We make pool equipment, with our own injection moulding shop and toolroom, and sell a poolside power supply that has no robot of its own to feed.
We want a corded robotic pool cleaner for private pools, in the middle of the price range, where every piece has to earn its cost.

1. It cleans floor, walls and waterline of pools up to 15 m long and 5 m deep, scrubbing as well as sucking. It turns on the spot and crosses 15 m in 90 s or less.
2. It filters at least 16 m3/h, takes leaves and fine dust in one run, and holds at least 3.5 litres of dirt. Nothing falls back when it stops.
3. It is no larger than 520 x 500 x 380 mm and no heavier than 13 kg dry, without its cable.
4. It runs on our supply: 28 V DC, 180 W. Our floating cable is 18 m long and 11 mm across, with three cores of 1.5 mm2: plus, minus and data.
5. It is sealed to IP68 at 5 m, in chlorinated water of 6 to 35 C, and is left in the sun between runs.
6. One person lifts it out full of water. The grip takes 250 N, and the water drains by itself.
7. A 12 mm test finger can't reach the pump's moving parts, even with the filter taken out.
8. The owner empties the filter from above without tools. A dealer changes worn scrubbing and running parts with hand tools.
9. It shows from the poolside that it is running, and reports the water temperature.
10. We need 30,000 a year. We assemble by hand with screwdrivers and have no plastic welding line. Motors, seals and connectors should be catalogue types.

The designer's answer:

**What the brief comes down to**

Three needs pull against each other: the cleaner must be nearly weightless to climb, move a lot of water, and live on 180 W. At 28 V that is 6.4 A. The cable's 36 m of copper, out and back, has about 0.4 ohm, so some 25 V arrives, and I choose 24 V motors. At 5 m the water presses with 49 kPa. I aim for 5 l/s (18 m3/h), which leaves room for a filter that is filling up.

**Holding on to a wall**

The pump's own jet does the pressing. It leaves upward through a grille of 27 cells, 2,980 mm2 in all. With 4.4 l/s the water leaves at 1.48 m/s, and 4.4 kg/s x 1.48 m/s gives 6.5 N, or about 9 N if the jets contract. Four foam floats (nose, handle and two glued inside the hull's side walls) bring the weight under water down to an estimated 2 N. Climbing then needs a friction of 2 / 6.5 = 0.31 with everything driven. If only one axle drove and carried half the load, it would need 0.62, too much on wet tile. Four driven wheels would need a belt on each side. A toothed track is that belt, and also turns the rear brush.

Buoyancy lies above the centre of mass, so the cleaner rights itself. On a wall this presses the upper end on and lifts the lower end. The grille therefore lies at the rear, 310 mm behind the front axle, where it puts 5.8 to 8 N on the rear wheels. That suits climbing nose first only.

With the two side floats in the lid, buoyancy would lie an estimated 19 mm above the centre of mass. 11.2 kg displaced would then give about 2.1 N m, or 6 N over the 350 mm wheelbase, about all that the jet puts on the rear. In the hull their 7.1 N of lift act 168 mm lower, which takes off 1.2 N m. The 0.9 N m left are 2.6 N at the wheels, and the cleaner rights itself less briskly. The floats leave 16 mm beside the basket, where up to 1.7 l/s a side pass at 0.75 m/s; that costs about 0.3 of the pump's 6 kPa.

**Pump beside the filter**

A pump under the filter would keep the machine short, but the heights add up: 24 for ground clearance, 126 for motor and impeller, 206 for the basket and at least 40 for duct and lid make 396 mm, over the 380 allowed. A filter bag in the underside means turning a wet machine over. So the sealed motor unit stands in front and the basket behind, lifting out through a lid.

Water enters a 170 x 24 mm slot at 1.2 m/s, lifts a rubber flap, crosses the filter and reaches the impeller through the flooded hull. The flap closes when the pump stops. The basket has a coarse net inside four pleated panels with about 0.2 m2 of cloth. The net's inside averages 205 x 113 mm over 183 mm of height, about 4.1 litres once the inlet throat is taken off.

For 5 l/s at 6 kPa and 2,800 rpm, the specific speed is near 290, which calls for an axial impeller. It is 74 mm across with three blades, on the motor's shaft. It needs about 0.28 N m; the motor gives 0.3 N m.

**One motor a side for track and brushes**

Turning on the spot takes two independent drives. Each is a 42 mm planetary gear motor, 110 rpm and 1 N m. A 20-tooth pinion turns an 80-tooth ring gear inside the front wheel: 27.5 rpm and, after losses, 3.6 N m. At the band's 70.5 mm radius that is 0.20 m/s and 51 N. A motor straight on the axle would need a larger reducer, and the brush its own gearing. Here a second pinion in the same ring turns the front brush at 110 rpm, its tips about 2.5 times as fast as the track and pulling the same way.

I allow 0.4 N m at each front brush half for hair and leaves, or 1.6 N m at the wheel. The remaining 2 N m gives 28 N, far more than the tracks can grip. Tooth force is 1 N m / 15 mm = 67 N, about 11 MPa at the root of a 12.4 mm wide acetal tooth. The pinion overhangs, so its shaft runs in two bushes.

**A dry box in a flooded hull**

All three motors and the board share one box of PBT-GF30, which keeps its size in water. Potting would make it unrepairable, and we can't weld, so the lid has twelve screws and a 3 mm O-ring squeezed by a fifth. The water helps: 49 kPa on 212 x 122 mm presses the lid down with about 1.3 kN. The shafts leave through 8 x 22 x 7 pressure seals rated for 3 bar.

The pump motor loses about 28 W. Through the box's air, at 10 W/m2K over 0.1 m2, that alone would be 28 K. Instead the motor is bedded in thermal paste on a brass head that stands in the pump's water.

Suction draws the hull's sides inward, and these carry the drive shafts. Two gussets bear on the motor box after 0.3 mm, and the couplings have play for the rest.

**Lifting it out**

The PP-GF30 handle is screwed to two rails. In front they are screwed to the grey frame, which four screws hold to the hull. At the rear they are screwed to the upper body. When the machine swings nose up, the rails take the forward pull back along the body. Sixteen slots in the rear of the floor, which then hangs low, drain the hull past two rubber flaps that suction shuts at work.

**Mouldings for 30,000 a year**

This volume pays for steel moulds, and nearly every made piece is moulded. Hull and outer covers are ASA, which stands the sun; ducts and filter frames inside are ABS. Wheels and pinions are acetal, tracks TPU. Covers are 2.5 mm thick, the hull 3 mm. The hull needs a slide on each of its four walls, because bosses and outlets face sideways. One track cover serves both sides. Shafts are turned from 316 stainless.

**Leads**

The cable passes a split gland in the top cover. A clamp collar under the deck takes the pull, and a sealed plug ends it on the motor lid. A second sealed plug feeds a light bar in the nose. A temperature probe sits in a blind boss of the lid. The two sealed plugs differ in size, so they can't be swapped.

**Assembly and service**

The side floats are glued into the hull. The motor unit is built and closed on the bench, lowered into the hull and screwed from below. Body, front and handle follow, then brushes, side frames, wheels and tracks from each side, and last basket and lid.

For a new track, the dealer prises off the front hub cap, takes out one screw and levers off the cover. Brush skins open along a dovetail seam and change in place. The impeller comes up through its duct once the front frame with the handle, the top cover and the impeller cover are off, in that order.

**Check against the brief**

1. Crossing: met, 15 / 0.20 = 75 s of the 90 s allowed. Turning: the two drives allow it; to be tested, since the jet loads the rear far more than the front. Walls: to be tested. The brush fins reach up to 0.5 mm past the tracks, and on a wall only the jet presses. Fins 2.6 mm thick at the root and 1.4 mm at the tip would take about 5 of its 6.5 N and leave the tracks 1.5 N, which would need a friction of 2 / 1.5 = 1.3. A fin's push goes with the cube of its thickness, so fins of 1.6 and 1.0 mm, on average 0.65 times as thick, take 5 x 0.27 = 1.4 N. The tracks keep 5.1 N and need a friction of 2 / 5.1 = 0.39. Of this the rear has at least 5.8 - 2.6 - 0.8 = 2.4 N, after the righting moment and the rear fins' share. How well such thin fins scrub is to be tested too. It climbs nose first only. At the waterline each litre that rises out adds about 10 N. Even a friction of 0.62 holds only 5.1 x 0.62 = 3.2 N, so 0.12 litre may rise out. The waterline is missed as drawn: with the front brush's axis there, the front float alone has almost 0.3 litre above it. That foam must move aft, and the jet must press harder if the rest of the nose is still more than 0.12 litre.
2. Flow: 18 m3/h expected, to be tested; the pump motor has only 7 % in hand. Dirt: met, 4.1 litres for the 3.5 asked. Catching leaves and dust in one run, and keeping them in when it stops: to be tested.
3. Size: met, about 470 x 446 x 342 mm with tracks and brushes stretched on, within 520 x 500 x 380. Mass: 11.4 kg budgeted, to be weighed.
4. Supply: to be tested. The three motors at rated load draw 6.4 A, all there is, so the controller holds them to 6.0 A together, which leaves 0.4 A, or 10 W, for board and lamps.
5. Sealing, and ageing in chlorine and sun: to be tested. Water of 35 C: open until a heat sum gives the temperatures of motors and board.
6. Grip: about 137 N on each front rail screw at 250 N, as the grip lies ahead of them; to be tested, as is draining. The 250 N allow 250 / 9.81 - 11.4 = 14 litres of water on board; what the hull still holds as it comes out must be calculated.
7. Fingers of 12 mm: met in the outlet above the impeller, with gaps of about 8 mm. Below it, pins stand under 8 mm apart on the basket's side, but 128 degrees at the front have none. If a finger can get round to there, the pins must go all round.
8. Emptying: met, as latch, bail and door catch work by hand. Service: met for tracks and brush skins; rear wheels and pinions are pressed on and need a puller; does the buyer count that as a hand tool?
9. Light and temperature: both fitted; how well the lamps show from the poolside, and how far the warm box shifts the reading, is to be tested.
10. Assembly: no welding, but about 115 screws are much handwork, and pins, bushes and seals need a hand press besides the screwdriver. Catalogue types: met for seals and connectors, missed for the motors, whose shafts are made to order. I ask the buyer: are stock motors with special shafts acceptable, and can the assembly line have a hand press? Cost: not costed; this and the labour for 30,000 a year are due before release.

I hold back the release of the model that follows until the cleaner has scrubbed a pool wall up to the waterline, the cost is known, and the buyer has agreed to the motors, the press and the puller.

design.py (build123d, millimetres) builds the pieces and their assembly, and ends with product, the parts list, where each made piece names the folder of its shop programs. Its other words: bodies: what moves as one, the first standing still; joins: how the copies of a body hold; joints: a tree, each at 0 in the pose drawn; after: joints that move first; holds_by: the pair that keeps a setting, or hand, or load; stops: copies that meet at the end of a range; couples: gears, screws, belts and cables; rolls: how it runs on the floor; springs: their two ends; cables: drawn only; order: each copy with the way it comes from, and how far; show: about six seconds of the product at work; comes_out: pulls right out; along: threaded on before the wire is fixed; in_place: wound, tied or threaded where it sits; limbs: a latch, tab or flap that bends as part of its piece; yearly: how many are made in a year; spec: the ratings, loads, sizes and flows of such a product; turn: leaves its place by turning; aside: pushed off its place meanwhile; drives: what moves each axis. Part 1 of 4:

FILE: design.py
"""The front looks to -y, +x is its left, the front wheel axis is y = 0."""

import functools
import math

from build123d import *


# Mouldings
WALL = 2.5  # covers
HULL = 3  # tub, motor box and side frames
DRAFT, SHUT_OFF = 0.6, 4  # SHUT_OFF: lean of the edges and windows at which the halves of a mould meet
CORNER, HULL_CORNER, ROOT = WALL / 2, HULL / 2, 0.8  # radii in the inside corners of walls, and at the roots of ribs and bosses
SCREW, PILOT, CLEAR, BOSS = 4.2, 3.35, 4.6, 8.6  # thread-forming screw, its pilot, clearance hole and boss
SMALL, SMALL_PILOT, SMALL_CLEAR, SMALL_BOSS = 2.9, 2.3, 3.3, 6.2
PILOT_DEPTH = 11.5
WELL, WELL_CORNER = 9.6, 0.6  # counterbore for a screw head, and the radius round its floor
PIN, LID_PIN_D = 4, 6  # grooved hinge pins, ISO 8741
PIN_PLAY = 0.4
GRIP = 0.05  # interference of press fits, on the diameter
AIR = 4  # holes at the high points of the hollow covers let the air out
TAPE = (6, 5)  # width and thickness of the sponge rubber seals

# Tracks and wheels
TRACK_IN, TRACK_WIDTH = 180, 42
FRONT_R, REAR_R, WHEELBASE = 75, 43, 350  # radii over the lugs
LUG, BAND, COG = 3, 3, 3  # heights of lug, band and inner tooth
LUGS, COGS, COG_WIDTH = 47, 142, 34.5
STRETCH = 1.3  # the track's inside is moulded this much under the wheels: 0.8 %, which pulls each run with 30 N
TREAD_UNDER = 0.5  # its outside is moulded this much under size, so that the brushes still reach past the lugs once it is stretched on
GUIDE_TOOTH = (8, 3.5)  # height and width; every second tooth has one, which runs between the wheels and the cover
FRONT_COGS, REAR_COGS = 60, 33
SPAN = math.hypot(WHEELBASE, FRONT_R - REAR_R)
SLOPE = -math.degrees(math.atan2(FRONT_R - REAR_R, WHEELBASE))
WHEEL_IN, WHEEL_WIDTH, WHEEL_WEB = 180.5, 30, 13
GUIDE = LUG + BAND + COG / 2  # frame and cover lie this far inside the lugs
FRAME_X, COVER_X, COVER_DEPTH = 173, 214.8, 8.2  # inner faces of side frame and track cover
BUSH_X = 179  # seat of the bushes' flanges on the side frame
AXLE_D, AXLE_IN, AXLE_LENGTH, AXLE_THREAD, AXLE_TAP = 11.9, 176, 38.8, 5, 12
HUB_LENGTH, WHEEL_PIN = 29, (8, 20)
CAP_RING = 2.7  # of the cover, round each hub cap
GATE_FLAT = 0.6  # depth of the flats on the cover's rim and the caps' beads, on which the stub of the gate stands clear
COVER_POSTS, POST_X, POST_PILOT = (165, 298), 187.5, 5  # along the line of the wheels; where cover and frame meet
COVER_FORKS, FORK, FORK_X, BARB = (130, 262), (12, 10), 203, 0.7  # snap forks of the cover, and the top of their pedestals on the frame
FRAME_SCREWS = ((52, 50), (98, 106), (200, 42), (238, 76), (282, 38))  # y, z
FRAME_FOOT = 165

# Gears: two pinions run in the ring gear of each front wheel
MODULE, RING_TEETH, PINION_TEETH, PINION_WIDTH, BACKLASH = 1.5, 80, 20, 12.4, 0.3
CENTRES = MODULE * (RING_TEETH - PINION_TEETH) / 2
DRIVE_ANGLE = 30
BRUSH_ANGLE = 180 + math.degrees(math.asin((FRONT_R - REAR_R) / CENTRES))
DRIVE_Y, DRIVE_Z = CENTRES * math.cos(math.radians(DRIVE_ANGLE)), FRONT_R + CENTRES * math.sin(math.radians(DRIVE_ANGLE))
BRUSH_Y, BRUSH_Z = CENTRES * math.cos(math.radians(BRUSH_ANGLE)), REAR_R
STUB_D, STUB_FLAT, STUB_END, STUB_IN, STUB_LENGTH = 9.9, 3, 10, 159, 31.5  # STUB_FLAT: from the axis
DRIVE_LENGTH, INNER_BUSH_X, COUPLING_X = 42, 160, 133  # the drive shaft runs in two bushes
DRIVE_IN = STUB_IN + STUB_LENGTH - DRIVE_LENGTH

# Brushes
BRUSH_R, BRUSH_IN = REAR_R + 0.5, 14  # the soft fins reach past the tracks, and bear on the floor with about 1.4 N: a sixth of what holds the cleaner down
FRONT_BRUSH, REAR_BRUSH = 124, 154  # length of each half
FIN_ROWS, FIN_LENGTH, FIN_HELIX = 14, 21, 19
TUBE_D, TUBE_WALL, SKIN, TUBE_FLANGE = 52, 2.2, 2.5, 29
SKIN_GRIP = 0.8  # the soft skin is stretched 2 % over its tube once its seam is taut
SKIN_SEAM, SEAM_ROW = (0.8, 2, 5.2, 2.5), 4.5  # gap of the skin's dovetail seam; half its neck, head and height; its place among the rows
SUPPORT_R, SUPPORT_HALF, SUPPORT_SCREWS, CENTRE_PIN = 27, 6, (62, 84), (8, 35)
HOOD_R, SHROUD_R = BRUSH_R + 2.5, 30

# Chassis tub: z, half width, front, rear
TUB_LOW, TUB_TOP = (24, 150, -8, 355.5), (234, 157, -10.5, 358)
FLOOR_Z, CREASE_Z = TUB_LOW[0], TUB_TOP[0]
INTAKE_Y, INTAKE, INTAKE_Z = 217, (170, 24), (12, 45.8)
DRAIN_X, DRAIN_Y, DRAIN_SLOTS, DRAIN_PITCH, DRAIN_HINGE, DRAIN_SCREWS = 72, 275, 8, 13, -19, (-42, 0, 42)  # at the end that hangs low under the handle
UNIT_FEET, UNIT_FOOT_Z = ((-70, 40), (70, 40), (-70, 110), (70, 110)), 52
GUSSET_T, GUSSET_Z, GUSSET_PLAY = 3.2, (50, 110), 0.3  # root of the gussets at the rear feet, their tops under and beside the motor box, and their play to it
BODY_POSTS = ((-28, -12.5), (28, -12.5), (-110, 363), (110, 363))
OUTLET_Y, OUTLET_Z = (108, 176), (193, 226)
FLOAT_PEGS, FLOAT_PEG_Z = (-70, 70), 160
SIDE_FLOAT_X, SIDE_FLOAT_Y, SIDE_FLOAT_Z = 134.5, (113.5, 291.5), (30, 189)  # inner face, 16 clear of the basket; between gusset and rear hood; between floor and manifold
LIGHT_HOLE, GROMMET, LEAD_X, LEAD_D = (70, 220), (17, 20), 30, 3.5  # the hole passes the plug of the light

# Black body. Shoulder rows: z, half width, nose, radius of the nose and of its corners, rear, radius of the rear corners
SHOULDER = ((234, 171, -45, 490, 20, 375, 35), (250, 170, -42.5, 450, 32, 374.5, 35), (264, 165.5, -38, 390, 50, 373.5, 34), (274, 158.5, -32.5, 330, 66, 372.5, 32), (281, 149.5, -26.5, 280, 78, 371.5, 30))
NOSE_SLOPE = 0.3125
BODY_HALF, BODY_REAR, BODY_TOP = SHOULDER[0][1], SHOULDER[0][5], SHOULDER[-1][0]
SKIRT_LEAN, SKIRT_REAR_LEAN = 0.1, 0.06
SKIRT_HEM = ((-8, 112), (80, 112), (345, 203), (400, 203))  # y, z
SKIRT_SCREWS, SKIRT_SCREW_Z = (-80, 80), 216
SKIRT_GATE_Y = 240  # on the rim of each flank
DECK_Z, BAY_LAND = 249, 3.5  # floor of the bay that top cover and lid lie in
# Top cover and lid: heights at TOP_X, for each y
TOP_X = (0, 40, 80, 115, 150)
TOP_ROWS = {-30: (278, 277, 275, 271, 265), 0: (290, 289, 286, 280, 270), 35: (298, 297, 294, 288, 276), 75: (306, 305, 303, 295, 279), 130: (316, 317, 317, 303, 281),
            190: (319, 321, 324, 307, 282), 250: (313, 315, 322, 307, 282), 310: (302, 304, 313, 302, 282), 380: (287, 289, 296, 293, 280)}
SEAM_Y, LID_RIM, LINER_Z, LID_REAR = 72, 256, 262, 371
HINGE_Y, HINGE_Z, LID_PIN, LID_OPEN, LID_STOP = 363, 264, 24, 118, 124  # the open lid bears on the deck's edge outside LID_STOP, next to its pins
GRILLE_Y, GRILLE_CELLS, GRILLE_CELL, GRILLE_BAR, GRILLE_RIM = (280, 340), (9, 3), (6.5, 17.5), 3.5, (3, 1.2)
LID_AIR, COVER_AIR, BODY_AIR, LINER_AIR = ((80, 195), (42, 190)), ((52, 64),), ((151, 120), (151, 300)), ((65, 294),)  # x, y on each side
COVER_SEAM = (-2, 800, 1, 0.6)  # y, radius, width and depth of the groove across the top cover
LINER_SCREWS = ((-85, 125, 294), (85, 125, 294), (-85, 300, 294), (85, 300, 294))
COVER_EARS, COVER_EASE = ((-125, 81), (125, 81)), 0.6  # the chamfer on the cover's foot clears the radius in the bay
CABLE_AT, CABLE_D = (-108, 42, 276), 11
COLLAR, COLLAR_Z = (32, 11), 259.5  # clamped on the cable, it bears under a dome of the deck and takes the pull
GLAND_WELL = 42
CABLE_RUN = ((-123, 338, 31), (-171, 418, 33), (-248, 524, 33), (-299, 635, 21), (-390, 863, 22))  # x, z and lean of the floating cable
LATCH_HALF, LATCH_TRAVEL, LATCH_Y, LATCH_NOSE, LATCH_TOP, LATCH_STEM = 8, 6, (36, 68), 76.5, 268, (48, 58)
NOSE_Z, NOSE_RAMP = 260, 55  # underside of the latch's nose, and the slope that the lid pushes aside
FINGER_HALF, FINGER_Y, FINGER_FLOOR, FINGER_Z = 42, 38, 274, (284, 300)  # well round the latch, and the lid's grip
SPRING_D, SPRING_WIRE, SPRING_FITTED, SPRING_FREE, SPRING_Z = 7.5, 0.7, 20, 26, 257.5

# Grey frame. Rows of its legs: outer x, z, inner x, z, depth of the outer and the inner wall
FRAME_LEG = ((170, 171, 134.5, 177, 29, 6.4), (173.5, 205, 139.5, 206, 34, 6.4), (176, 239, 145, 239, 43, 6.4), (178, 273, 151, 273, 52, 16), (179.5, 307, 157, 307, 62, 27))
FRAME_CORNER = ((117.5, 137.5, 48.5, 84), (108, 153, 22, 80))  # outer and inner arc: x and z of the centre, radius, angle
FRAME_DEPTHS = (16, 27)  # of the outer wall, where the corner begins and ends
FRONT_Y, FRONT_Z, FRONT_R_PLAN, FRONT_R_SIDE = -62, 125, 490, 600  # foremost point and radii of the front's crown
HORN_Z, HORN_SLOPE, HORN_SCREW = 300, 0.04, (165, 18, 281)
FRAME_MOUNTS, FRAME_MOUNT_Y, FRAME_MOUNT_Z = (-58, -22, 22, 58), -24, 108
PANEL_BACK, PANEL_LOW, PANEL_HALF = 7, 124, (156, 164)
PANEL_SCREWS = ((-146, -24, 152), (146, -24, 152), (-153, -15, 210), (153, -15, 210))
BUMPER = ((95, 84), (75, 138))  # half width and z, below and above
LIGHT, LIGHT_Z, LIGHT_REAR, LIGHT_SCREWS = (78, 13), 219, -32, (-46, 46)
LIGHT_BOARD, LIGHT_GAP = (74.4, 9.4), 0.7  # the board shuts the lens against the resin; play of the lens in the panel
RAIL_OUT, RAIL_IN = ((178.5, -5), (187, 170), (172.5, 360)), ((156.5, -5), (163, 170), (148.5, 360))  # x, y
RAIL_TOP = ((-5, 327), (55, 334), (110, 339), (170, 341), (230, 339), (285, 331), (325, 314), (346, 286), (354, 256))  # y, z
RAIL_LOW = ((62, 303.3), (150, 305), (240, 307), (300, 303), (315, 294), (317, 258))
RAIL_AIR = ((175, 150), (174.5, 240))  # x, y
RAIL_FOOT = (164, 333, 281)
MITRE = ((4, 302), (58, 333.5))  # y, z: the seam of rail and handle
HANDLE_HALF, HANDLE_SEAT, HANDLE_NOSE, HANDLE_REAR, HANDLE_ARCH = 180, 156, -37.5, 11, (301.5, 311)
HANDLE_ROWS = ((298, -0.5, 0), (308, 1.5, 0.3), (318, 4.2, 0.7), (327, 7.2, 1.6), (333.5, 9.8, 3.2), (337, 11.8, 5.6), (338.3, 13, 8.2))  # z, set-back of the front, inset
HANDLE_SCREW, GRIP_SCREWS = (167, 26, 319), ((-105, 3, 321), (0, -8, 321), (105, 3, 321))
LOUVRE = ((4.5, 176.5), (70, 183), (152, 193), (188, 232), (21, 232), (9.5, 206))  # y, z
LOUVRE_SLATS, LOUVRE_PITCH, LOUVRE_FIRST, LOUVRE_RAKE, LOUVRE_Z = 4, 19, 76, 0.92, (196, 229)
LOUVRE_SCREWS = ((36, 212), (66, 212))  # y, z
VENT = ((24, 240), (26, 196), (176, 196), (217, 240))  # y, z

# Motor unit
BOX_HALF, BOX_Y, BOX_Z, BOX_FLANGE, LID_T = 105, (9, 129), (64, 133), 11.5, 3.5
CORD, CORD_GROOVE = 3, (3.8, 2.35)
BOX_SCREWS = [(x, y) for x in (-100, -50, 0, 50, 100) for y in (BOX_Y[0] - 7, BOX_Y[1] + 7)] + [(x, 82) for x in (-BOX_HALF - 7, BOX_HALF + 7)]
PORT_X, PORT_D, PORT_SCREW_R, PORT_RING, PORT_GROOVE = 116, 48, 34.5, (48, 2.5), 54.4
PORT_SPIGOT = PORT_D - 0.2
CAP_T, TOWER, SEAL_TOP, LID_RIBS = 4, 14, 11.4, (90, 117)
MOTOR_HOLE, SCREW_RING, RING_SEAT = 4.3, (4, 1), (6.6, 0.75)  # an O-ring lies in a counterbore under the head of each motor screw
HEAD_D, HEAD_Z, HEAD_TOWER, HEAD_FLAT = 59, (5.4, 8.4), (28, 21), 28  # flange and tower of the pump head
MOTOR_D, MOTOR_LENGTH, GEARBOX_LENGTH, MOTOR_PCD, MOTOR_SHAFT = 42, 81, 45, 35, 28
DRIVE_PIN, DRIVE_PIN_Z = (3, 16), 22
PUMP_D, PUMP_LENGTH, PUMP_PCD, PUMP_Y, PUMP_TAP = 57, 63, 38, 50, 15
SHAFT_D, SHAFT_FLAT, SPIGOT, MOTOR_TAP = 8, 3, (25, 2.5), 10  # both kinds of motor
SEAL, SEAL_GRIP, SEAL_THROAT = (22, 7), 0.2, 8.6  # pressure seal 8 x 22 x 7; its seat and oversize are those of DIN 3760
BOARD_T, BOARD_Z, BOARD_HALF, BOARD_Y, BOARD_BAY = 1.6, 77, 97, (63, 122), (32, 81)
BOARD_SCREWS = ((-92, 68), (92, 68), (-92, 117), (92, 117), (26, 117))
PLUGS = {"supply": (-80, 71), "right drive": (-56, 71), "right Hall": (-41.5, 70), "left drive": (56, 71), "left Hall": (70.5, 70), "pump": (-27, 104), "pump Hall": (-28, 89.5), "light": (83, 70), "probe": (81, 115)}
POWER_AT, LIGHT_AT, PROBE_AT, PROBE = (-83, 54), (82, 56), (62, 104), (5, 15)
GLAND, POWER_PLUG, LIGHT_PLUG = (25, 30, 30, CABLE_D), (20, 25, 55, CABLE_D), (12, 15, 38, LEAD_D)  # panel thread, spanner, height, cable
PANEL_THREAD, SOCKET_HIGH = 13, 6
IMPELLER_Z, IMPELLER_D, HUB_D, HUB_H, HUB_WEB, BLADES, BLADE_PITCH, BLADE_SWEEP = 166, 74, 15, 22, 3.5, 3, 44, 96
PUMP_SHAFT = IMPELLER_Z + HUB_H - HUB_WEB - BOX_Z[1]
RING_D, RING_Z, LEG_Z = 76, (162, 190), 152
GUARD_PINS, GUARD_PITCH, GUARD_Z, GUARD_BARS = 17, 14.5, 146.5, 8  # finger guards under and over the impeller
LEGS = [(x, PUMP_Y + y) for x in (-42, 42) for y in (-26, 26)]
MANIFOLD_Z, MANIFOLD_GAP, WEIR_Z, WEIR_Y = (190, 227), 0.45, 222.5, (128, 164)
MANIFOLD_PLAN = ((53, 3, 22), (60, 62, 20), (170, 114, 0), (170, 204, 0), (122, 139, 12))
MANIFOLD_SCREWS = ((-75, 92), (75, 92), (-58, 126), (58, 126))
CHIMNEY_HALF, CHIMNEY_Y, DUCT_Y, DUCT_Z = 45, (84, 130), 7, 245.5
HATCH_HALF, HATCH_Y, HATCH_TOP = 61, (1, 135.5), DECK_Z + WALL  # the impeller cover
HATCH_SCREWS = [(x, y) for x in (-55, 55) for y in (22, 96)]

# Filter basket
BASKET_HALF, BASKET_Y, BASKET_Z, BASKET_TAPER, BASKET_FLANGE = 122, (148, 300), (55.5, 261.5), 1.5, 10
BASKET_MID = sum(BASKET_Y) / 2
FILTER_Z, FILTER_H, FILTER_LONG, FILTER_SHORT, FILTER_DEEP = 154, 164, 200, 108, 13.5
FILTER_WALL, FILTER_FLANGE, FILTER_BARB, CLOTH = 1.8, 4, 16, 1.2
BAIL_Z, DOOR_Y, DOOR_Z, EYE_R, THROAT_Z, BASKET_PIN = 256, 297.7, 67.5, 3.8, 85, 12
FLAP_SCREWS = [(x, INTAKE_Y - 17) for x in (-70, 0, 70)]
FLAP_T, CATCH_HALF, CATCH_T, CATCH_SLOT, CATCH_Z, TAB_HALF, TAB_HOLD = 2, 14, 1.8, 1.2, (60, 70, 84), 8, 1.6  # CATCH_Z: foot and top of the barb, tip of the tongue
DOOR_LOW, DOOR_LIP, DOOR_RIB, DOOR_PLAY = 49.5, 63, 38.5, 0.4
DOOR_TOP = DOOR_LOW + WALL
NET_Z, NET_INSET, NET_WALL, MESH = (53, 236.05), 14, 2, 0.4
BASKET_LIFT, DOOR_OPEN, CATCH_BEND = 520, 184, 8

X, Y, Z = Vector(1, 0, 0), Vector(0, 1, 0), Vector(0, 0, 1)
SIDES = (1, -1)
UP = (Align.CENTER, Align.CENTER, Align.MIN)
FAR = 600


# ---------------------------------------------------------------- shapes that many pieces share

def tan(degrees):
    return math.tan(math.radians(degrees))


def polar(r, degrees):
    return Vector(r * math.cos(math.radians(degrees)), r * math.sin(math.radians(degrees)))


def block(x=(-FAR, FAR), y=(-FAR, FAR), z=(-FAR, FAR)):
    (x0, x1), (y0, y1), (z0, z1) = sorted(x), sorted(y), sorted(z)
    return Solid.make_box(x1 - x0, y1 - y0, z1 - z0, Plane((x0, y0, z0)))


def post(at, way, length, d, draft=DRAFT):
    """A round boss or core pin: d across at `at`, and growing along `way` by the draft."""
    plane = Plane(at, z_dir=way)
    return Solid.make_cone(d / 2, d / 2 + length * tan(draft), length, plane) if draft else Solid.make_cylinder(d / 2, length, plane)


def pilot(at, way, depth=PILOT_DEPTH, d=PILOT):
    return post(at, way, depth, d, -DRAFT)


def bore(at, way, length, d=CLEAR):
    return post(at, way, length, d, 0)


def cup(at, way, length, inset=0.0):
    """A sunk screw seat with its outer floor at `at`; with an inset, what lies that far inside its skin."""
    return post(Vector(at) + way * inset, way, length - inset, WELL + 2 * WALL - 2 * inset, 1)


def outline(corners, inset=0.0, on=Plane.XY):
    """A closed outline through corners (u, v, radius), moved inward by inset."""
    spots = [Vector(c[0], c[1]) for c in corners]
    ring = list(zip(spots[-1:] + spots[:-1], spots, spots[1:] + spots[:1]))
    hand = math.copysign(1, sum(b.cross(c).Z for _, b, c in ring))
    ways = [((b - a).normalized(), (c - b).normalized()) for a, b, c in ring]
    ends, arcs = [], []
    for corner, spot, (come, go) in zip(corners, spots, ways):
        turn = math.atan2(come.cross(go).Z, come.dot(go))
        spot += Z.cross(come + go) * (hand * inset / (1 + come.dot(go)))
        r = max(corner[2] - inset * hand * math.copysign(1, turn), 0.6) if len(corner) > 2 and corner[2] else 0
        run = r * math.tan(abs(turn) / 2)
        ends.append((spot - come * run, spot + go * run))
        arcs.append([Edge.make_three_point_arc(ends[-1][0], spot + (go - come).normalized() * r * (1 / math.cos(turn / 2) - 1), ends[-1][1])] if r else [])
    return on * Wire([e for k, arc in enumerate(arcs) for e in (*arc, Edge.make_line(ends[k][1], ends[(k + 1) % len(ends)][0]))])


def oblong(half, y0, y1, r=0.0, x=0.0):
    return [(x + half, y0, r), (x + half, y1, r), (x - half, y1, r), (x - half, y0, r)]


def both(corners):
    """Corners on the +u side, completed by their mirror image."""
    return [*corners, *((-c[0], *c[1:]) for c in reversed(corners) if c[0])]


def prism(corners, start, end, draft=0.0, inset=0.0, on=Plane.XY):
    """The outline drawn from start to end along the plane's normal, shrinking by the draft on its way."""
    first = outline(corners, inset, on.offset(start))
    if not draft:
        return Solid.extrude(Face(first), on.z_dir * (end - start))
    return Solid.make_loft([first, outline(corners, inset + abs(end - start) * tan(draft), on.offset(end))], True)


def level(z):
    return Plane.XY.offset(z)


def corners(shape, hand, z=None):
    """The sharp inside (hand = -1) or outside (1) corners of a shape; with z, those that lie at that level."""
    sides = {}
    for face in shape.faces():
        for edge in face.edges():
            if z is None or all(abs((edge @ k).Z - z) < 0.01 for k in (0, 0.5, 1)):
                sides.setdefault(edge, []).append(face.normal_at(edge @ 0.5))
    return ShapeList(edge for edge, normals in sides.items() if len(normals) == 2 and hand * normals[0].cross(normals[1]).dot(edge % 0.5) > 0.4)


def inside_corners(part, z=None):
    return corners(part, -1, z)


def inside_rings(part):
    """The inside corners that run all round a boss or a hole."""
    return inside_corners(part).filter_by(lambda edge: edge.is_closed)


def corners_off(shape, hand, z):
    """The corners that don't lie at the level z, in the shape's own order."""
    level_ones = corners(shape, hand, z)
    return [edge for edge in corners(shape, hand) if edge not in level_ones]


def rounded(form, r, mouth):
    """A form with its corners rounded, but for those at the level of its mouth."""
    return form.fillet(r, corners_off(form, 1, mouth))


def air_holes(places):
    return [bore((s * x, y, LINER_Z), Z, 90, AIR) for s in SIDES for x, y in places]


def sponge_ring(plan, low, inset):
    """A seal of sponge tape, laid along an outline."""
    wide, thick = TAPE
    with BuildPart() as ring:
        add(prism(plan, low, low + thick, inset=inset))
        add(prism(plan, low, low + thick, inset=inset + wide), mode=Mode.SUBTRACT)
    return ring.part


def flipped(part):
    """The right-hand twin of a left-hand piece."""
    with BuildPart() as twin:
        add(part.mirror(Plane.YZ))
    return twin.part


def d_section(d, flat, z):
    """A round with a flat toward +x."""
    half = math.sqrt(d * d / 4 - flat * flat)
    return Wire([Edge.make_three_point_arc((flat, half, z), (-d / 2, 0, z), (flat, -half, z)), Edge.make_line((flat, -half, z), (flat, half, z))])


def d_socket(d, flat, floor, mouth, lead=2.6):
    """A socket for a shaft with a flat; its mouth is eased."""
    ease = mouth - math.copysign(lead, mouth - floor)
    return Solid.make_loft([d_section(d, flat, floor), d_section(d, flat, ease), d_section(d + 0.6, flat + 0.3, mouth)], True)


# ---------------------------------------------------------------- hull and covers

def tub_side(z):
    return TUB_LOW[1] + (TUB_TOP[1] - TUB_LOW[1]) * (z - FLOOR_Z) / (CREASE_Z - FLOOR_Z)


def hood(y, inward, r):
    """The room of a brush under the tub."""
    corner = r * tan(40)
    section = [(y - inward * 120, BRUSH_Z + r), (y + inward * corner, BRUSH_Z + r, r), (y + inward * (corner + (r + BRUSH_Z) * tan(10)), 0), (y - inward * 120, 0)]
    return prism(section, -200, 200, on=Plane.YZ)


@functools.cache
def tub_form(inset=0.0):
    rows = [outline([(half, front, 24), (half, rear, 28), (-half, rear, 28), (-half, front, 24)], inset, level(z)) for z, half, front, rear in (TUB_LOW, TUB_TOP)]
    return Solid.make_loft(rows, True).cut(block(z=(0, FLOOR_Z + inset)), hood(BRUSH_Y, 1, HOOD_R + inset), hood(WHEELBASE, -1, HOOD_R + inset))


def body_plan(row):
    _, half, nose, nose_r, corner_r, rear, rear_r = row
    apex = nose - nose_r * (math.hypot(1, NOSE_SLOPE) - 1)
    return both([(0, apex, nose_r), (half, apex + half * NOSE_SLOPE, corner_r), (half, rear, rear_r)])


def slot_plan(size, y, x=0.0, r=3):
    return oblong(size[0] / 2, y - size[1] / 2, y + size[1] / 2, r, x)


def intake_bore():
    return prism(slot_plan(INTAKE, INTAKE_Y), INTAKE_Z[1], INTAKE_Z[0], -DRAFT)


def support_screws():
    return [(0, y + inward * u, FLOOR_Z) for y, inward in ((BRUSH_Y, 1), (WHEELBASE, -1)) for u in SUPPORT_SCREWS]


def drain_screws():
    return [(s * DRAIN_X + x, DRAIN_Y + DRAIN_HINGE, FLOOR_Z) for s in SIDES for x in DRAIN_SCREWS]


def wall_seat(z):
    """Inner and outer face of the pad at a screw through the tub's side."""
    return tub_side(z - 5) - HULL - 0.1, tub_side(z) + 1


def tub_side_holes(s):
    holes = [bore((s * 145, DRIVE_Y, DRIVE_Z), X * s, 15, 17), *(bore((s * 150, y, z), X * s, 15) for y, z in LOUVRE_SCREWS)]
    return [*holes, prism(oblong((OUTLET_Y[1] - OUTLET_Y[0]) / 2, *OUTLET_Z, 3, sum(OUTLET_Y) / 2), s * 150, s * 160, on=Plane.YZ)]


def light_hole():
    return bore((LIGHT_HOLE[0], -15, LIGHT_HOLE[1]), Y, 10, GROMMET[0])


def gussets():
    """They tie the side walls to the floor and bear on the motor box, so that the pump's suction leaves the drive shafts in line."""
    (foot, y), (low, top) = UNIT_FEET[-1], GUSSET_Z
    web = prism(oblong(TUB_TOP[1], y - GUSSET_T / 2, y + GUSSET_T / 2), FLOOR_Z + HULL - 1, top, DRAFT) & tub_form(HULL / 2)
    return web.cut(block(x=(-foot, foot)), prism(box_plan(), BOX_Z[1], low, DRAFT, -GUSSET_PLAY))


def make_tub():
    with BuildPart() as tub:
        add(rounded(tub_form(), HULL + HULL_CORNER, CREASE_Z))
        add(prism(body_plan(SHOULDER[0]), CREASE_Z - HULL, CREASE_Z, inset=3.4))  # flange; its lip pilots the upper body and keeps the suction in
        fillet(inside_corners(tub.part, CREASE_Z - HULL), HULL_CORNER)
        add((shoulder_form(WALL + 0.2) & block(z=(0, CREASE_Z + 3))).cut(rounded(prism(body_plan(SHOULDER[0]), CREASE_Z, CREASE_Z + 4, -1, 5.4), ROOT, CREASE_Z + 4)))
        add([post((s * FRAME_FOOT, y, z), X * -s, 16, BOSS) for s in SIDES for y, z in FRAME_SCREWS])
        add([post((x, FRAME_MOUNT_Y, FRAME_MOUNT_Z), Y, 17, BOSS) for x in FRAME_MOUNTS])
        add([post((x, -26, FLOAT_PEG_Z), Y, 18, 11) for x in FLOAT_PEGS] + [post((x, LIGHT_REAR, LIGHT_Z), Y, 23, SMALL_BOSS) for x in LIGHT_SCREWS])
        add([post((x, skirt_rear(SKIRT_SCREW_Z - 5) - WALL, SKIRT_SCREW_Z), -Y, 15, BOSS) for x in SKIRT_SCREWS])
        fillet(corners_off(tub.part, -1, CREASE_Z), ROOT)
        add(rounded(tub_form(HULL), HULL_CORNER, CREASE_Z), mode=Mode.SUBTRACT)
        add([bore((s * wall_seat(z)[0], y, z), X * s, wall_seat(z)[1] - wall_seat(z)[0], 9) for s in SIDES for y, z in LOUVRE_SCREWS])
        add([post((x, y, DECK_Z - HULL), -Z, 13, BOSS) for x, y in BODY_POSTS])
        # floor: intake throat, feet of the motor unit, bosses and drain grilles
        add([prism(slot_plan(INTAKE, INTAKE_Y), FLOOR_Z + 1, z, DRAFT, -HULL) for z in INTAKE_Z])
        add(intake_bore(), mode=Mode.SUBTRACT)
        add([cup((x, y, UNIT_FOOT_Z), -Z, UNIT_FOOT_Z - FLOOR_Z - 1) for x, y in UNIT_FEET])
        fillet(inside_corners(tub.part, FLOOR_Z) + inside_corners(tub.part, FLOOR_Z + HULL), HULL_CORNER)
        add(gussets())
        fillet(inside_corners(tub.part).filter_by(lambda edge: abs(edge.center().Y - UNIT_FEET[-1][1]) < GUSSET_T and edge.center().Z < GUSSET_Z[1] - 1), ROOT)
        add([cup((x, y, UNIT_FOOT_Z), -Z, UNIT_FOOT_Z, WALL) for x, y in UNIT_FEET], mode=Mode.SUBTRACT)
        add([post((x, y, z + 13.5), -Z, 12, BOSS) for x, y, z in support_screws()] + [post((x, y, z + 10.5), -Z, 9, SMALL_BOSS) for x, y, z in drain_screws()])
        fillet(inside_corners(tub.part, FLOOR_Z + HULL), ROOT)
        with BuildSketch(level(FLOOR_Z)):
            with Locations(*[(s * DRAIN_X, DRAIN_Y) for s in SIDES]):
                with GridLocations(DRAIN_PITCH, 0, DRAIN_SLOTS, 1):
                    RectangleRounded(9, 26, 2)
        extrude(amount=HULL, mode=Mode.SUBTRACT)
        holes = [bore((x, y, UNIT_FOOT_Z - 4), Z, 5) for x, y in UNIT_FEET]
        holes += [pilot(at, Z) for at in support_screws()] + [pilot(at, Z, 8.5, SMALL_PILOT) for at in drain_screws()]
        holes += [pilot((s * FRAME_FOOT, y, z), X * -s, FRAME_FOOT - tub_side(z) + 0.4) for s in SIDES for y, z in FRAME_SCREWS]
        holes += [pilot((x, FRAME_MOUNT_Y, FRAME_MOUNT_Z), Y, 14) for x in FRAME_MOUNTS] + [pilot((x, -26, FLOAT_PEG_Z), Y, 16, 7) for x in FLOAT_PEGS]
        holes += [pilot((x, skirt_rear(SKIRT_SCREW_Z - 5) - WALL, SKIRT_SCREW_Z), -Y, 13) for x in SKIRT_SCREWS]
        holes += [pilot((x, y, DECK_Z - HULL), -Z) for x, y in BODY_POSTS] + [pilot((x, LIGHT_REAR, LIGHT_Z), Y, 21, SMALL_PILOT) for x in LIGHT_SCREWS]
        add([*holes, *tub_side_holes(1), *tub_side_holes(-1), light_hole()], mode=Mode.SUBTRACT)
    return tub.part


def skirt_side(z):
    return BODY_HALF - SKIRT_LEAN * (CREASE_Z - z)


def skirt_rear(z):
    return BODY_REAR - SKIRT_REAR_LEAN * (CREASE_Z - z)


def skirt_form(inset=0.0):
    rear_r = SHOULDER[0][6]
    return Solid.make_loft([outline(both([(skirt_side(z), -60), (skirt_side(z), skirt_rear(z), rear_r)]), inset, level(z)) for z in (100, CREASE_Z)], True)


def skirt_hem():
    """What lies before and under the skirt."""
    (y0, z0), knee, shoulder, (y1, z1) = SKIRT_HEM
    return prism([(y0 - 7, 260), (y0, z0, 6), (*knee, 120), (*shoulder, 30), (y1 + 50, z1), (y1 + 50, 0), (-120, 0), (-120, 260)], -250, 250, on=Plane.YZ)


def skirt_vents():
    return prism([(y, z, 5 if z < CREASE_Z else 0) for y, z in VENT], -250, 250, on=Plane.YZ)


def skirt_holes():
    return [bore((x, BODY_REAR - 8, SKIRT_SCREW_Z), Y, 20) for x in SKIRT_SCREWS]


def make_skirt():
    with BuildPart() as skirt:
        add(skirt_form())
        add([bore((x, BODY_REAR - 8, SKIRT_SCREW_Z), Y, 7.7, 10) for x in SKIRT_SCREWS])
        add([skirt_form(WALL), skirt_hem(), skirt_vents(), *skirt_holes()], mode=Mode.SUBTRACT)
    return skirt.part


@functools.cache
def shoulder_form(inset=0.0):
    leans = (0, 12, 30, 48, 62)
    return Solid.make_loft([outline(body_plan(row), inset * math.cos(math.radians(a)), level(row[0] - inset * math.sin(math.radians(a)))) for row, a in zip(SHOULDER, leans)])


def bay_plan(rear, r=0.0):
    nose, corner = body_plan(SHOULDER[-1])[:2]
    return both([nose, corner, (corner[0], rear, r)])


def bay(grow=0.0):
    """The recess of top cover and lid, open to the rear."""
    low = DECK_Z - (HULL * grow / WALL)
    return prism(bay_plan(420), BODY_TOP + 5, low, 1, BAY_LAND - grow - 5 * tan(1))


def hinge_holes(d):
    return [bore((s * 125, HINGE_Y, HINGE_Z), X * s, 45, d) for s in SIDES]


def basket_plan():
    return oblong(BASKET_HALF, *BASKET_Y, 10)


def chimney_plan():
    return oblong(CHIMNEY_HALF, *CHIMNEY_Y, 8)


def duct_plan():
    return both([(CHIMNEY_HALF, DUCT_Y, 16), (CHIMNEY_HALF, CHIMNEY_Y[1], 8)])


def deck_bosses():
    return [*COVER_EARS, *HATCH_SCREWS]


def collar_dome(inset=0.0):
    top = COLLAR_Z + WALL - inset
    return post((*CABLE_AT[:2], top), -Z, top - DECK_Z + (HULL + 1 if inset else 1), COLLAR[0] + 1 + 2 * (WALL - inset), 2)


def rail_pilots():
    return [pilot((s * RAIL_FOOT[0], *RAIL_FOOT[1:]), -Z, 30) for s in SIDES]


def gate_reliefs():
    # Pockets in the rim clear the stubs of the skirt's gates
    section = [(SKIRT_GATE_Y + y, CREASE_Z + z) for y, z in both([(3.5, -GATE_FLAT), (2.5, GATE_FLAT)])]
    return [prism(section, s * (BODY_HALF - 2 * WALL), s * (BODY_HALF + 2 * WALL), on=Plane.YZ) for s in SIDES]


def make_upper_body():
    deck = DECK_Z - HULL
    with BuildPart() as body:
        add(shoulder_form())
        add([post((s * RAIL_FOOT[0], *RAIL_FOOT[1:]), -Z, 28, BOSS) for s in SIDES])
        room = rounded(shoulder_form(WALL).cut(rounded(bay(WALL), WALL + CORNER, BODY_TOP + 5)), CORNER, CREASE_Z)
        add([room, rounded(bay(), CORNER, BODY_TOP + 5)], mode=Mode.SUBTRACT)
        add([post((x, y, deck - 10.5), Z, 11.5, BOSS) for x, y in deck_bosses()] + [collar_dome()])  # bosses of top cover and impeller cover
        fillet(inside_corners(body.part, deck) + inside_corners(body.part, DECK_Z), ROOT)
        holes = [prism(oblong(BASKET_HALF + 2, BASKET_Y[0] - 2, BASKET_Y[1] + 2, 4), deck - 1, DECK_Z + 1), prism(duct_plan(), deck - 1, DECK_Z + 1, inset=-3), rounded(collar_dome(WALL), ROOT, deck - 1), bore((*CABLE_AT[:2], COLLAR_Z), Z, 5, GLAND[0] + 0.5)]
        holes += [bore((x, y, deck - 1), Z, 5) for x, y in BODY_POSTS] + [pilot((x, y, DECK_Z), -Z) for x, y in deck_bosses()]
        relief = prism([(BODY_REAR - 3.2, DECK_Z), (BODY_REAR + 1, DECK_Z), (BODY_REAR + 1, DECK_Z - 2.2)], -LID_STOP, LID_STOP, on=Plane.YZ)
        add([*holes, relief, *gate_reliefs(), *rail_pilots(), *hinge_holes(LID_PIN_D + PIN_PLAY), *air_holes(BODY_AIR)], mode=Mode.SUBTRACT)
    return body.part


@functools.cache
def crown(drop=0.0):
    """All that lies under the skin of top cover and lid."""
    rows = [[Vector(x, y, z - drop) for x, z in both(list(zip(TOP_X, heights))[::-1])] for y, heights in TOP_ROWS.items()]
    return Solid.extrude(Face.make_surface_from_array_of_points(rows), Z * -120)


def cover_plan(r=6):
    return bay_plan(SEAM_Y + 4.2, r)


def cover_form(inset=0.0):
    return prism(cover_plan(6 + 1.6 * inset), DECK_Z, 335, DRAFT, BAY_LAND + 1 + inset) & crown(inset * 1.12)


def gland_well(inset=0.0):
    return post(Vector(CABLE_AT) + Z * (inset - WALL), Z, 30, GLAND_WELL + 2 * (WALL - inset), 2)


def finger_well(inset=0.0):
    return prism(oblong(FINGER_HALF, FINGER_Y, SEAM_Y + 20, 8), FINGER_FLOOR - WALL + inset, 320, -3, inset - WALL)


def latch_gate():
    """The notch in the top cover's rear wall, for the latch and the impeller cover."""
    notch = both([(HATCH_HALF + 0.6, DECK_Z - 1), (HATCH_HALF + 0.3, HATCH_TOP + 0.2), (LATCH_HALF + 1.2, HATCH_TOP + 0.2), (LATCH_HALF + 0.3, LATCH_TOP + 0.3)])
    return prism(notch, -SEAM_Y + 5, -SEAM_Y - 2, on=Plane.XZ)


def cover_seam():
    y, r, wide, deep = COVER_SEAM
    return bore((0, y + r, DECK_Z), Z, 90, 2 * r + wide).cut(bore((0, y + r, DECK_Z), Z, 90, 2 * r - wide)).intersect(block((-110, 110), (-50, 50))).solid().cut(crown(deep))


def make_top_cover():
    with BuildPart() as cover:
        add(cover_form())
        foot = [outline(cover_plan(), BAY_LAND + 1 + COVER_EASE * way, level(z)) for z, way in ((DECK_Z, 1), (DECK_Z + 2 * COVER_EASE, -1), (335, -1))]
        add(Solid.make_loft(foot, True), mode=Mode.INTERSECT)
        guides = [prism(oblong(LATCH_HALF, y, y + 1.8), LATCH_TOP + 0.3, FINGER_FLOOR - 1, -DRAFT) for y in (LATCH_STEM[0] - LATCH_TRAVEL - 2.6, LATCH_STEM[1] + 1.6)]
        gland, finger = (rounded(well(WALL), CORNER, well(WALL).bounding_box().max.Z) for well in (gland_well, finger_well))
        room = rounded(cover_form(WALL).cut(gland_well(), finger_well()), CORNER, DECK_Z)
        add([room.cut(*guides), gland, finger, latch_gate()], mode=Mode.SUBTRACT)
        add([prism(oblong(7, SEAM_Y - 2, y + 7, 1, x), DECK_Z, DECK_Z + WALL) for x, y in COVER_EARS])
        stem = oblong(LATCH_HALF + 0.3, LATCH_STEM[0] - LATCH_TRAVEL, LATCH_STEM[1])
        add([prism(stem, FINGER_FLOOR - WALL, FINGER_FLOOR), bore(CABLE_AT, -Z, 5, GLAND[0] + 0.3), *(bore((x, y, DECK_Z), Z, 5) for x, y in COVER_EARS)], mode=Mode.SUBTRACT)  # M25 gland
        add([cover_seam(), *air_holes(COVER_AIR)], mode=Mode.SUBTRACT)
    return cover.part


def lid_plan():
    return oblong(SHOULDER[-1][1] - BAY_LAND - 1, SEAM_Y + 0.6, LID_REAR, 5)


def lid_form(inset=0.0):
    return prism(lid_plan(), LID_RIM, 335, DRAFT, inset) & crown(inset * 1.12)


def lid_windows(reach=5):
    """For the nose of the latch, and for the fingers that lift the lid."""
    y = (SEAM_Y - reach, SEAM_Y + 6)
    return [block((-LATCH_HALF - 1, LATCH_HALF + 1), y, (NOSE_Z - 0.3, LATCH_TOP + 1)), prism(oblong(FINGER_HALF - 2, *FINGER_Z, 4), -y[0], -y[1], on=Plane.XZ)]


def make_lid():
    with BuildPart() as lid:
        add(lid_form())
        cheeks = [prism(oblong(0.9, HINGE_Y - 8, LID_REAR, 0, s * 135), LID_RIM + 2, 320, -DRAFT) for s in SIDES]
        add(rounded(lid_form(WALL), CORNER, LID_RIM).cut(*cheeks, *(post(at, Z, 40, BOSS) for at in LINER_SCREWS)), mode=Mode.SUBTRACT)
        grille, (wide, high) = oblong(CHIMNEY_HALF, *GRILLE_Y, 4), GRILLE_RIM
        add((prism(grille, 285, 330, DRAFT, -wide - 1).cut(prism(grille, 285, 330, -DRAFT, -0.5)) & crown(-high)).cut(crown(1)))  # rim of the outlet grille
        with BuildSketch(level(285)):
            with Locations((0, sum(GRILLE_Y) / 2)):
                with GridLocations(*(size + GRILLE_BAR for size in GRILLE_CELL), *GRILLE_CELLS):
                    RectangleRounded(*GRILLE_CELL, 2)
        extrude(amount=40, mode=Mode.SUBTRACT)
        add([*lid_windows(), *air_holes(LID_AIR), *hinge_holes(LID_PIN_D - GRIP), *(pilot(at, Z, 18) for at in LINER_SCREWS)], mode=Mode.SUBTRACT)
    return lid.part


def make_lid_liner():
    """Shuts the basket, and leads the pump's water under the lid to the grille."""
    duct = oblong(CHIMNEY_HALF + 5, CHIMNEY_Y[0] - 3, GRILLE_Y[1] + 6, 10)
    with BuildPart() as liner:
        add(prism(duct, LINER_Z + 1, 330, DRAFT).cut(prism(duct, LINER_Z + 1, 330, -DRAFT, 2.7)) & crown(WALL * 1.12 + 0.4))
        add(prism(oblong(132, CHIMNEY_Y[0] - 4.5, GRILLE_Y[1] + 9, 10), LINER_Z, LINER_Z + WALL))
        fillet(inside_corners(liner.part, LINER_Z + WALL), CORNER)
        add([cup(at, -Z, at[2] - LINER_Z - 1) for at in LINER_SCREWS])
        fillet(inside_corners(liner.part, LINER_Z + WALL), ROOT)
        add([*(cup(at, -Z, 40, WALL) for at in LINER_SCREWS), *(bore(at, -Z, 4) for at in LINER_SCREWS), prism(chimney_plan(), LINER_Z, LINER_Z + WALL, inset=2), *air_holes(LINER_AIR)], mode=Mode.SUBTRACT)
    return liner.part


def latch_profile(r=0.0, tip=2):
    (y0, y1), (s0, s1), low = LATCH_Y, LATCH_STEM, HATCH_TOP + 0.1
    return [(y0, low, r), (y1, low, r), (y1, LATCH_TOP, r), (s1, LATCH_TOP, CORNER), (s1, FINGER_FLOOR + 18, tip), (s0, FINGER_FLOOR + 18, tip), (s0, LATCH_TOP, CORNER), (y0, LATCH_TOP, r)]


def make_latch():
    """Slides forward against its spring to free the lid; the closing lid lands on the middle of its ramp."""
    tip = NOSE_Z + 0.8
    nose = [(LATCH_Y[1] - 1, NOSE_Z), (LATCH_NOSE, NOSE_Z), (LATCH_NOSE, tip), (LATCH_NOSE - (LATCH_TOP - tip) / tan(NOSE_RAMP), LATCH_TOP), (LATCH_Y[1] - 1, LATCH_TOP)]
    with BuildPart() as latch:
        add([prism(shape, -LATCH_HALF, LATCH_HALF, on=Plane.YZ) for shape in (latch_profile(), nose)])
        add([prism(latch_profile(4, 4), s * 1.2, s * LATCH_HALF, -1, 2.3, Plane.YZ) for s in SIDES], mode=Mode.SUBTRACT)
        fillet(inside_corners(latch.part), CORNER)
        fillet(corners(latch.part, 1, HATCH_TOP + 0.1).filter_by(Axis.Y), ROOT + 0.2)  # clears the roots of its guides
        add([post((s * 1.2, LATCH_Y[1] + 1.5, NOSE_Z + 3.8), X * s, LATCH_HALF, 3.6, 1) for s in SIDES], mode=Mode.SUBTRACT)
        add(post((0, LATCH_Y[0] - 9, SPRING_Z), Y, 10, 4))
    return latch.part


def make_latch_spring():
    with BuildPart() as spring:
        Cylinder(SPRING_D / 2, SPRING_FITTED, align=UP)
        Cylinder(SPRING_D / 2 - SPRING_WIRE, SPRING_FITTED, align=UP, mode=Mode.SUBTRACT)
    return spring.part


# ---------------------------------------------------------------- front, frame and handle

def front_y(x, z):
    return FRONT_Y + x * x / (2 * FRONT_R_PLAN) + (z - FRONT_Z) ** 2 / (2 * FRONT_R_SIDE)


@functools.cache
def behind(depth):
    """All that lies more than depth behind the crown of the front."""
    rows = [[Vector(x, front_y(x, z) + depth, z) for x in range(-210, 211, 35)] for z in range(50, 351, 30)]
    return Solid.extrude(Face.make_surface_from_array_of_points(rows), Y * 200)


def corner_row(share):
    outer, inner = (Vector(x, z) + polar(r, share * angle - 90) for x, z, r, angle in FRAME_CORNER)
    low, high = FRAME_DEPTHS
    return outer.X, outer.Y, inner.X, inner.Y, low + (high - low) * math.sin(share * math.pi / 2) ** 2, FRAME_LEG[0][5]


def frame_sections(section):
    """Lofts along the frame; section() draws each cut from its width, the y of its two front corners and their depths."""
    def cut(xo, zo, xi, zi, deep_out, deep_in):
        across = Vector(xo - xi, 0, zo - zi)
        return outline(section(across.length, front_y(xi, zi), front_y(xo, zo), deep_in, deep_out), on=Plane((xi, 0, zi), across, across.cross(Y)))

    xo, zo, xi, *rest = corner_row(0)
    bar = Solid.make_loft([cut(xo * k / 3, zo, xi * k / 3, *rest) for k in range(-3, 4)])
    side = [Solid.make_loft([cut(*row) for row in rows]) for rows in ([corner_row(k / 8) for k in range(9)], (corner_row(1), FRAME_LEG[0]), FRAME_LEG)]
    return bar.fuse(*side, *(loft.mirror(Plane.YZ) for loft in side))


def frame_skin(width, y_in, y_out, deep_in, deep_out, inset=0.0):
    lean = tan(2.5)
    return [(inset, y_in + deep_in), (inset + lean * deep_in, y_in + 1.05 * inset, 3.3 - inset), (width - inset - lean * deep_out, y_out + 1.05 * inset, 10 - inset), (width - inset, y_out + deep_out)]


def above_horns(gap=0.0):
    return prism([(-100, HORN_Z + gap - 100 * HORN_SLOPE), (150, HORN_Z + gap + 150 * HORN_SLOPE), (150, 400), (-100, 400)], -250, 250, on=Plane.YZ)


def frame_wells(inset=0.0):
    return [cup((x, FRAME_MOUNT_Y, FRAME_MOUNT_Z), -Y, 45, inset) for x in FRAME_MOUNTS]


def horn_rib(s):
    """Carries the lift of the handle from the boss into the frame."""
    x, y, z = HORN_SCREW
    side = [(-30, z - 25), (-17, z - 25), (y - 1, z - 4), (y - 1, z + 4), (-8, HORN_Z - 2), (-30, HORN_Z - 2)]
    return prism(side, -200, 200, on=Plane.YZ) & prism(oblong(0.65, z - 40, z + 40, 0, s * x), -y, 40, -DRAFT, on=Plane.XZ)


def make_front_frame():
    bosses = [*PANEL_SCREWS, *((s * HORN_SCREW[0], *HORN_SCREW[1:]) for s in SIDES)]
    with BuildPart() as frame:
        add(frame_sections(lambda *cut: frame_skin(*cut) + frame_skin(*cut, WALL)[::-1]))
        add([solid & behind(1.4) for solid in (*frame_wells(), *map(horn_rib, SIDES), *(post(at, -Y, 40, BOSS - 0.4) for at in bosses))])
        holes = [pilot(at, -Y, at[1] - front_y(at[0], at[2]) - 3.4) for at in bosses] + [bore((x, FRAME_MOUNT_Y, FRAME_MOUNT_Z), -Y, 4) for x in FRAME_MOUNTS]
        add([above_horns(), *frame_wells(WALL)], mode=Mode.SUBTRACT)
        fillet(inside_corners(frame.part), WELL_CORNER)
        add(holes, mode=Mode.SUBTRACT)
    return frame.part


def light_plan():
    return oblong(LIGHT[0] / 2, LIGHT_Z - LIGHT[1] / 2, LIGHT_Z + LIGHT[1] / 2, 5.5)


def panel_cups(inset=0.0):
    return [cup(Vector(at) + Y * WALL, -Y, 30, inset) for at in PANEL_SCREWS]


def make_front_panel():
    shape = both([(PANEL_HALF[0], PANEL_LOW, 8), (PANEL_HALF[1], CREASE_Z - 0.3, 2)])
    with BuildPart() as panel:
        add(prism(shape, -20, 80, on=Plane.XZ) & behind(PANEL_BACK))
        add(behind(PANEL_BACK + WALL).cut(*panel_cups()), mode=Mode.SUBTRACT)
        add([prism(light_plan(), 0, 80, inset=-LIGHT_GAP, on=Plane.XZ), *panel_cups(WALL), *(bore(at, Y, 4) for at in PANEL_SCREWS)], mode=Mode.SUBTRACT)
    return panel.part


def potting_room(start, end):
    return prism(light_plan(), start - LIGHT_REAR, end - LIGHT_REAR, 1, 1.5 + start * tan(1), Plane.XZ)

def make_light_lens():
    rear = -LIGHT_REAR
    with BuildPart() as lens:
        add(prism(light_plan(), rear, 60, DRAFT, -0.05, Plane.XZ) & behind(PANEL_BACK - 0.4))
        add(prism(oblong(LIGHT_SCREWS[1] + 4, LIGHT_Z - 4, LIGHT_Z + 4, 3.5), rear, rear + WALL, on=Plane.XZ))
        add(prism(light_plan(), rear, 60, DRAFT, 2.7, Plane.XZ) & behind(PANEL_BACK + 1.6), mode=Mode.SUBTRACT)
        fillet(inside_corners(lens.part).filter_by(lambda edge: edge.center().Y < LIGHT_REAR - 10), 1)
        add([potting_room(0, 6), *(bore((x, LIGHT_REAR, LIGHT_Z), -Y, 4, SMALL_CLEAR) for x in LIGHT_SCREWS)], mode=Mode.SUBTRACT)
    return lens.part


def make_light_board():
    with BuildPart() as board:
        with BuildSketch():
            RectangleRounded(*LIGHT_BOARD, 3.7)
        extrude(amount=BOARD_T)
    return board.part


def make_potting():
    with BuildPart() as resin:
        add(potting_room(0.5, 6 - BOARD_T))
        add(bore((LEAD_X, LIGHT_REAR, LIGHT_Z), -Y, 5, LEAD_D), mode=Mode.SUBTRACT)
    return resin.part


def frame_hem():
    """y and z of the rear edge of the frame's lowest wall."""
    z = corner_row(0)[1]
    return front_y(0, z) + FRAME_DEPTHS[0], z


def bumper_hook():
    y, z = frame_hem()
    side = [(-18, -2.3), (4, -1.5), (4, -0.5), (1, 0.8), (0.3, 0.8), (0.3, -0.2), (-10.2, -0.2), (-10.2, 0.85), (-18, 1.1)]
    return prism([(y + u, z + v) for u, v in side], -20, 20, on=Plane.YZ) & prism(oblong(10, z - 9, z + 9), 18 - y, -5 - y, 1.5, on=Plane.XZ)


def make_bumper():
    """Four spigots set it in the wells of the frame's screws; a hook snaps behind the frame's lowest wall."""
    (low_half, low), (high_half, high) = BUMPER
    plugs = [Vector(x, front_y(x, FRAME_MOUNT_Z) + 8, FRAME_MOUNT_Z) for x in FRAME_MOUNTS]
    with BuildPart() as bumper:
        add(prism(both([(low_half, low, 2), (high_half, high, 5)]), 20, 80, on=Plane.XZ) & behind(-3.2))
        spigots = [post(at, -Y, 15, WELL - 0.2 + 2 * tan(1) * (FRAME_MOUNT_Y - WALL - at.Y), 1) for at in plugs]
        lip = prism(both([(high_half - 4, high - 4.2, 1.1), (high_half - 4, high - 1.5, 1.1)]), 66, 45, 1, on=Plane.XZ).cut(behind(PANEL_BACK - 0.6))
        add(behind(-0.5).cut(*spigots, lip), mode=Mode.SUBTRACT)
        fillet(inside_corners(bumper.part), ROOT)
        add(bumper_hook())
        add([pilot(at, -Y, 8, 7.2) for at in plugs], mode=Mode.SUBTRACT)
    return bumper.part


def make_front_float():
    """Closed-cell foam between tub and front panel."""
    rear = -TUB_TOP[2]
    with BuildPart() as foam:
        add(prism(oblong(136, 118, 209, 8), rear, 70, 2, on=Plane.XZ) & behind(PANEL_BACK + WALL + 1))
        add([post((x, -rear, FLOAT_PEG_Z), -Y, 17, 11.2, -1) for x in FLOAT_PEGS], mode=Mode.SUBTRACT)
    return foam.part


def make_side_float():
    """Glued to the tub's side wall; y = 0 is its middle. The four floats leave the flooded cleaner about 0.2 kg heavy, which its tracks can lift up a wall, and turn it upright."""
    (front, rear), (low, top) = SIDE_FLOAT_Y, SIDE_FLOAT_Z
    room = prism([(100, 0), *((tub_side(z) - HULL, z) for z in (0, CREASE_Z)), (100, CREASE_Z)], -100, 100, on=Plane.XZ)
    with BuildPart() as foam:
        add(prism(oblong((rear - front) / 2, low, top, 8), 160, SIDE_FLOAT_X, 2, on=Plane.YZ) & room)
    return foam.part


@functools.cache
def rail_form(inset=0.0):
    def plan(z):
        gap = inset + (z - HORN_Z) * tan(0.8)
        outer, inner = ([(x + way * gap, y, z) for x, y in side] for side, way in ((RAIL_OUT, -1), (RAIL_IN, 1)))
        return Wire([Edge.make_three_point_arc(*outer), Edge.make_line(outer[2], inner[2]), Edge.make_three_point_arc(*inner[::-1]), Edge.make_line(inner[0], outer[0])])

    line = Edge.make_spline([Vector(140, y, z) for y, z in RAIL_TOP])
    spots = [line.position_at(k / 24) - X.cross(line.tangent_at(k / 24)) * inset for k in range(25)]
    top = Edge.make_spline(spots)
    low = [Vector(140, p.Y, 240) for p in (spots[-1], spots[0])]
    side = Face(Wire([top, *(Edge.make_line(a, b) for a, b in zip([spots[-1], *low], [*low, spots[0]]))]))
    bar = (Solid.make_loft([plan(250), plan(350)], True) & Solid.extrude(side, X * 60)).solid()
    return bar.fillet(7 - inset, [e for e in bar.edges() if e.length > 300 and e.center().Z > 300])


def mitre(gap=0.0):
    """y and z of two far points on the seam of rail and handle, gap above it."""
    (y0, z0), (y1, z1) = MITRE
    rise = (z1 - z0) / (y1 - y0)
    return [(y, z0 + (y - y0) * rise + gap * math.hypot(1, rise)) for y in (-20, 90)]


def above_mitre(gap=0.0):
    a, b = mitre(gap)
    return prism([a, b, (b[0], 400), (a[0], 400)], 140, 200, on=Plane.YZ)


def under_rail():
    start = [(-40, 200), (-40, HORN_Z + 0.3 - 40 * HORN_SLOPE), (RAIL_LOW[0][0], HORN_Z + 0.3 + RAIL_LOW[0][0] * HORN_SLOPE)]
    middle = [(*at, r) for at, r in zip(RAIL_LOW[1:], (0, 400, 20, 8, 0))]
    return prism([*start, *middle, (400, RAIL_LOW[-1][1]), (400, 200)], 100, 230, on=Plane.YZ)


def rail_cups(inset=0.0):
    return cup(RAIL_FOOT, Z, 50, inset), post(Vector(HANDLE_SCREW) - Z * inset, -Z, 13, 8.8 + 2 * WALL - 2 * inset - 0.6, 1)


def horn_hole():
    return bore(Vector(HORN_SCREW) - Y, Y, 6)


@functools.cache
def make_left_rail():
    foot, sleeve = rail_cups()
    x, y, z = HORN_SCREW
    with BuildPart() as rail:
        add(rail_form().cut(above_mitre(-0.2)))
        add(sleeve)
        wall = prism(oblong(20, RAIL_LOW[-1][0] + 0.5, RAIL_LOW[-1][0] + 2.1, 0, RAIL_FOOT[0]), 255, 330, -DRAFT)
        add(rail_form(WALL).cut(above_mitre(-0.2 - WALL), foot, sleeve, wall), mode=Mode.SUBTRACT)
        add([under_rail(), Pos(Z * 0.4) * shoulder_form(), block(y=(-50, MITRE[0][0] + 2))], mode=Mode.SUBTRACT)
        add(prism(oblong(6, y - 0.26, y + WALL + 0.26, 0, x + 0.5), 308, z - 6, DRAFT))  # tongue that is screwed to the frame's horn
        add([*rail_cups(WALL), bore(RAIL_FOOT, Z, 4), bore(HANDLE_SCREW, -Z, 4), horn_hole(), *(bore((*at, 320), Z, 30, AIR) for at in RAIL_AIR)], mode=Mode.SUBTRACT)
        fillet(inside_corners(rail.part).filter_by(lambda edge: edge.length > 28), WELL_CORNER)
    return rail.part


def make_right_rail():
    return flipped(make_left_rail())


@functools.cache
def handle_form(inset=0.0):
    def plan(back):
        apex = HANDLE_NOSE + back - FRONT_R_PLAN * (math.hypot(1, NOSE_SLOPE) - 1)
        rear = MITRE[1][0] + 4
        return both([(0, apex, FRONT_R_PLAN), (HANDLE_HALF, apex + HANDLE_HALF * NOSE_SLOPE, 12), (HANDLE_HALF, rear, 11.5), (154, rear, 11.5), (148, HANDLE_REAR + 24, 14), (0, HANDLE_REAR - 11.5, 400)])

    leans = (0, 4, 10, 22, 42, 68, 88)
    rows = [outline(plan(back), size + inset * math.cos(math.radians(a)), level(z - inset * math.sin(math.radians(a)))) for (z, back, size), a in zip(HANDLE_ROWS, leans)]
    return Solid.make_loft(rows)


def under_handle(lift=0.0):
    end, top = (z + lift for z in HANDLE_ARCH)
    rise = 0.11
    radius = (160 * rise - (top - end)) / (math.hypot(1, rise) - 1)
    return prism(both([(0, end + 160 * rise, radius), (160, end), (250, end), (250, 250)]), -120, 120, on=Plane.XZ)


def handle_seats():
    """Where the rails lie under the ends of the handle."""
    (y0, z0), (y1, z1) = MITRE
    low, high, lean = 290, 340, tan(SHUT_OFF)
    section = [(y0 + 1.6 - (z0 + 1 - low) * lean, low), (y0 + 1.6, z0 + 1), (y1, z1), (100, z1 + 3), (100, low)]
    ends = [prism([(s * (HANDLE_SEAT - (z1 - z) * lean), z) for z in (low, high)] + [(s * 240, high), (s * 240, low)], -120, 120, on=Plane.XZ) for s in SIDES]
    return [prism(section, -250, 250, on=Plane.YZ) & end for end in ends]


def make_handle():
    bosses = [*GRIP_SCREWS, *((s * HANDLE_SCREW[0], *HANDLE_SCREW[1:]) for s in SIDES)]
    with BuildPart() as handle:
        add(handle_form())
        add([handle_form(WALL).cut(*(post(at, Z, 30, BOSS) for at in bosses)), under_handle(), *handle_seats()], mode=Mode.SUBTRACT)
        add([pilot(at, Z, 334.5 - at[2]) for at in bosses], mode=Mode.SUBTRACT)
    return handle.part
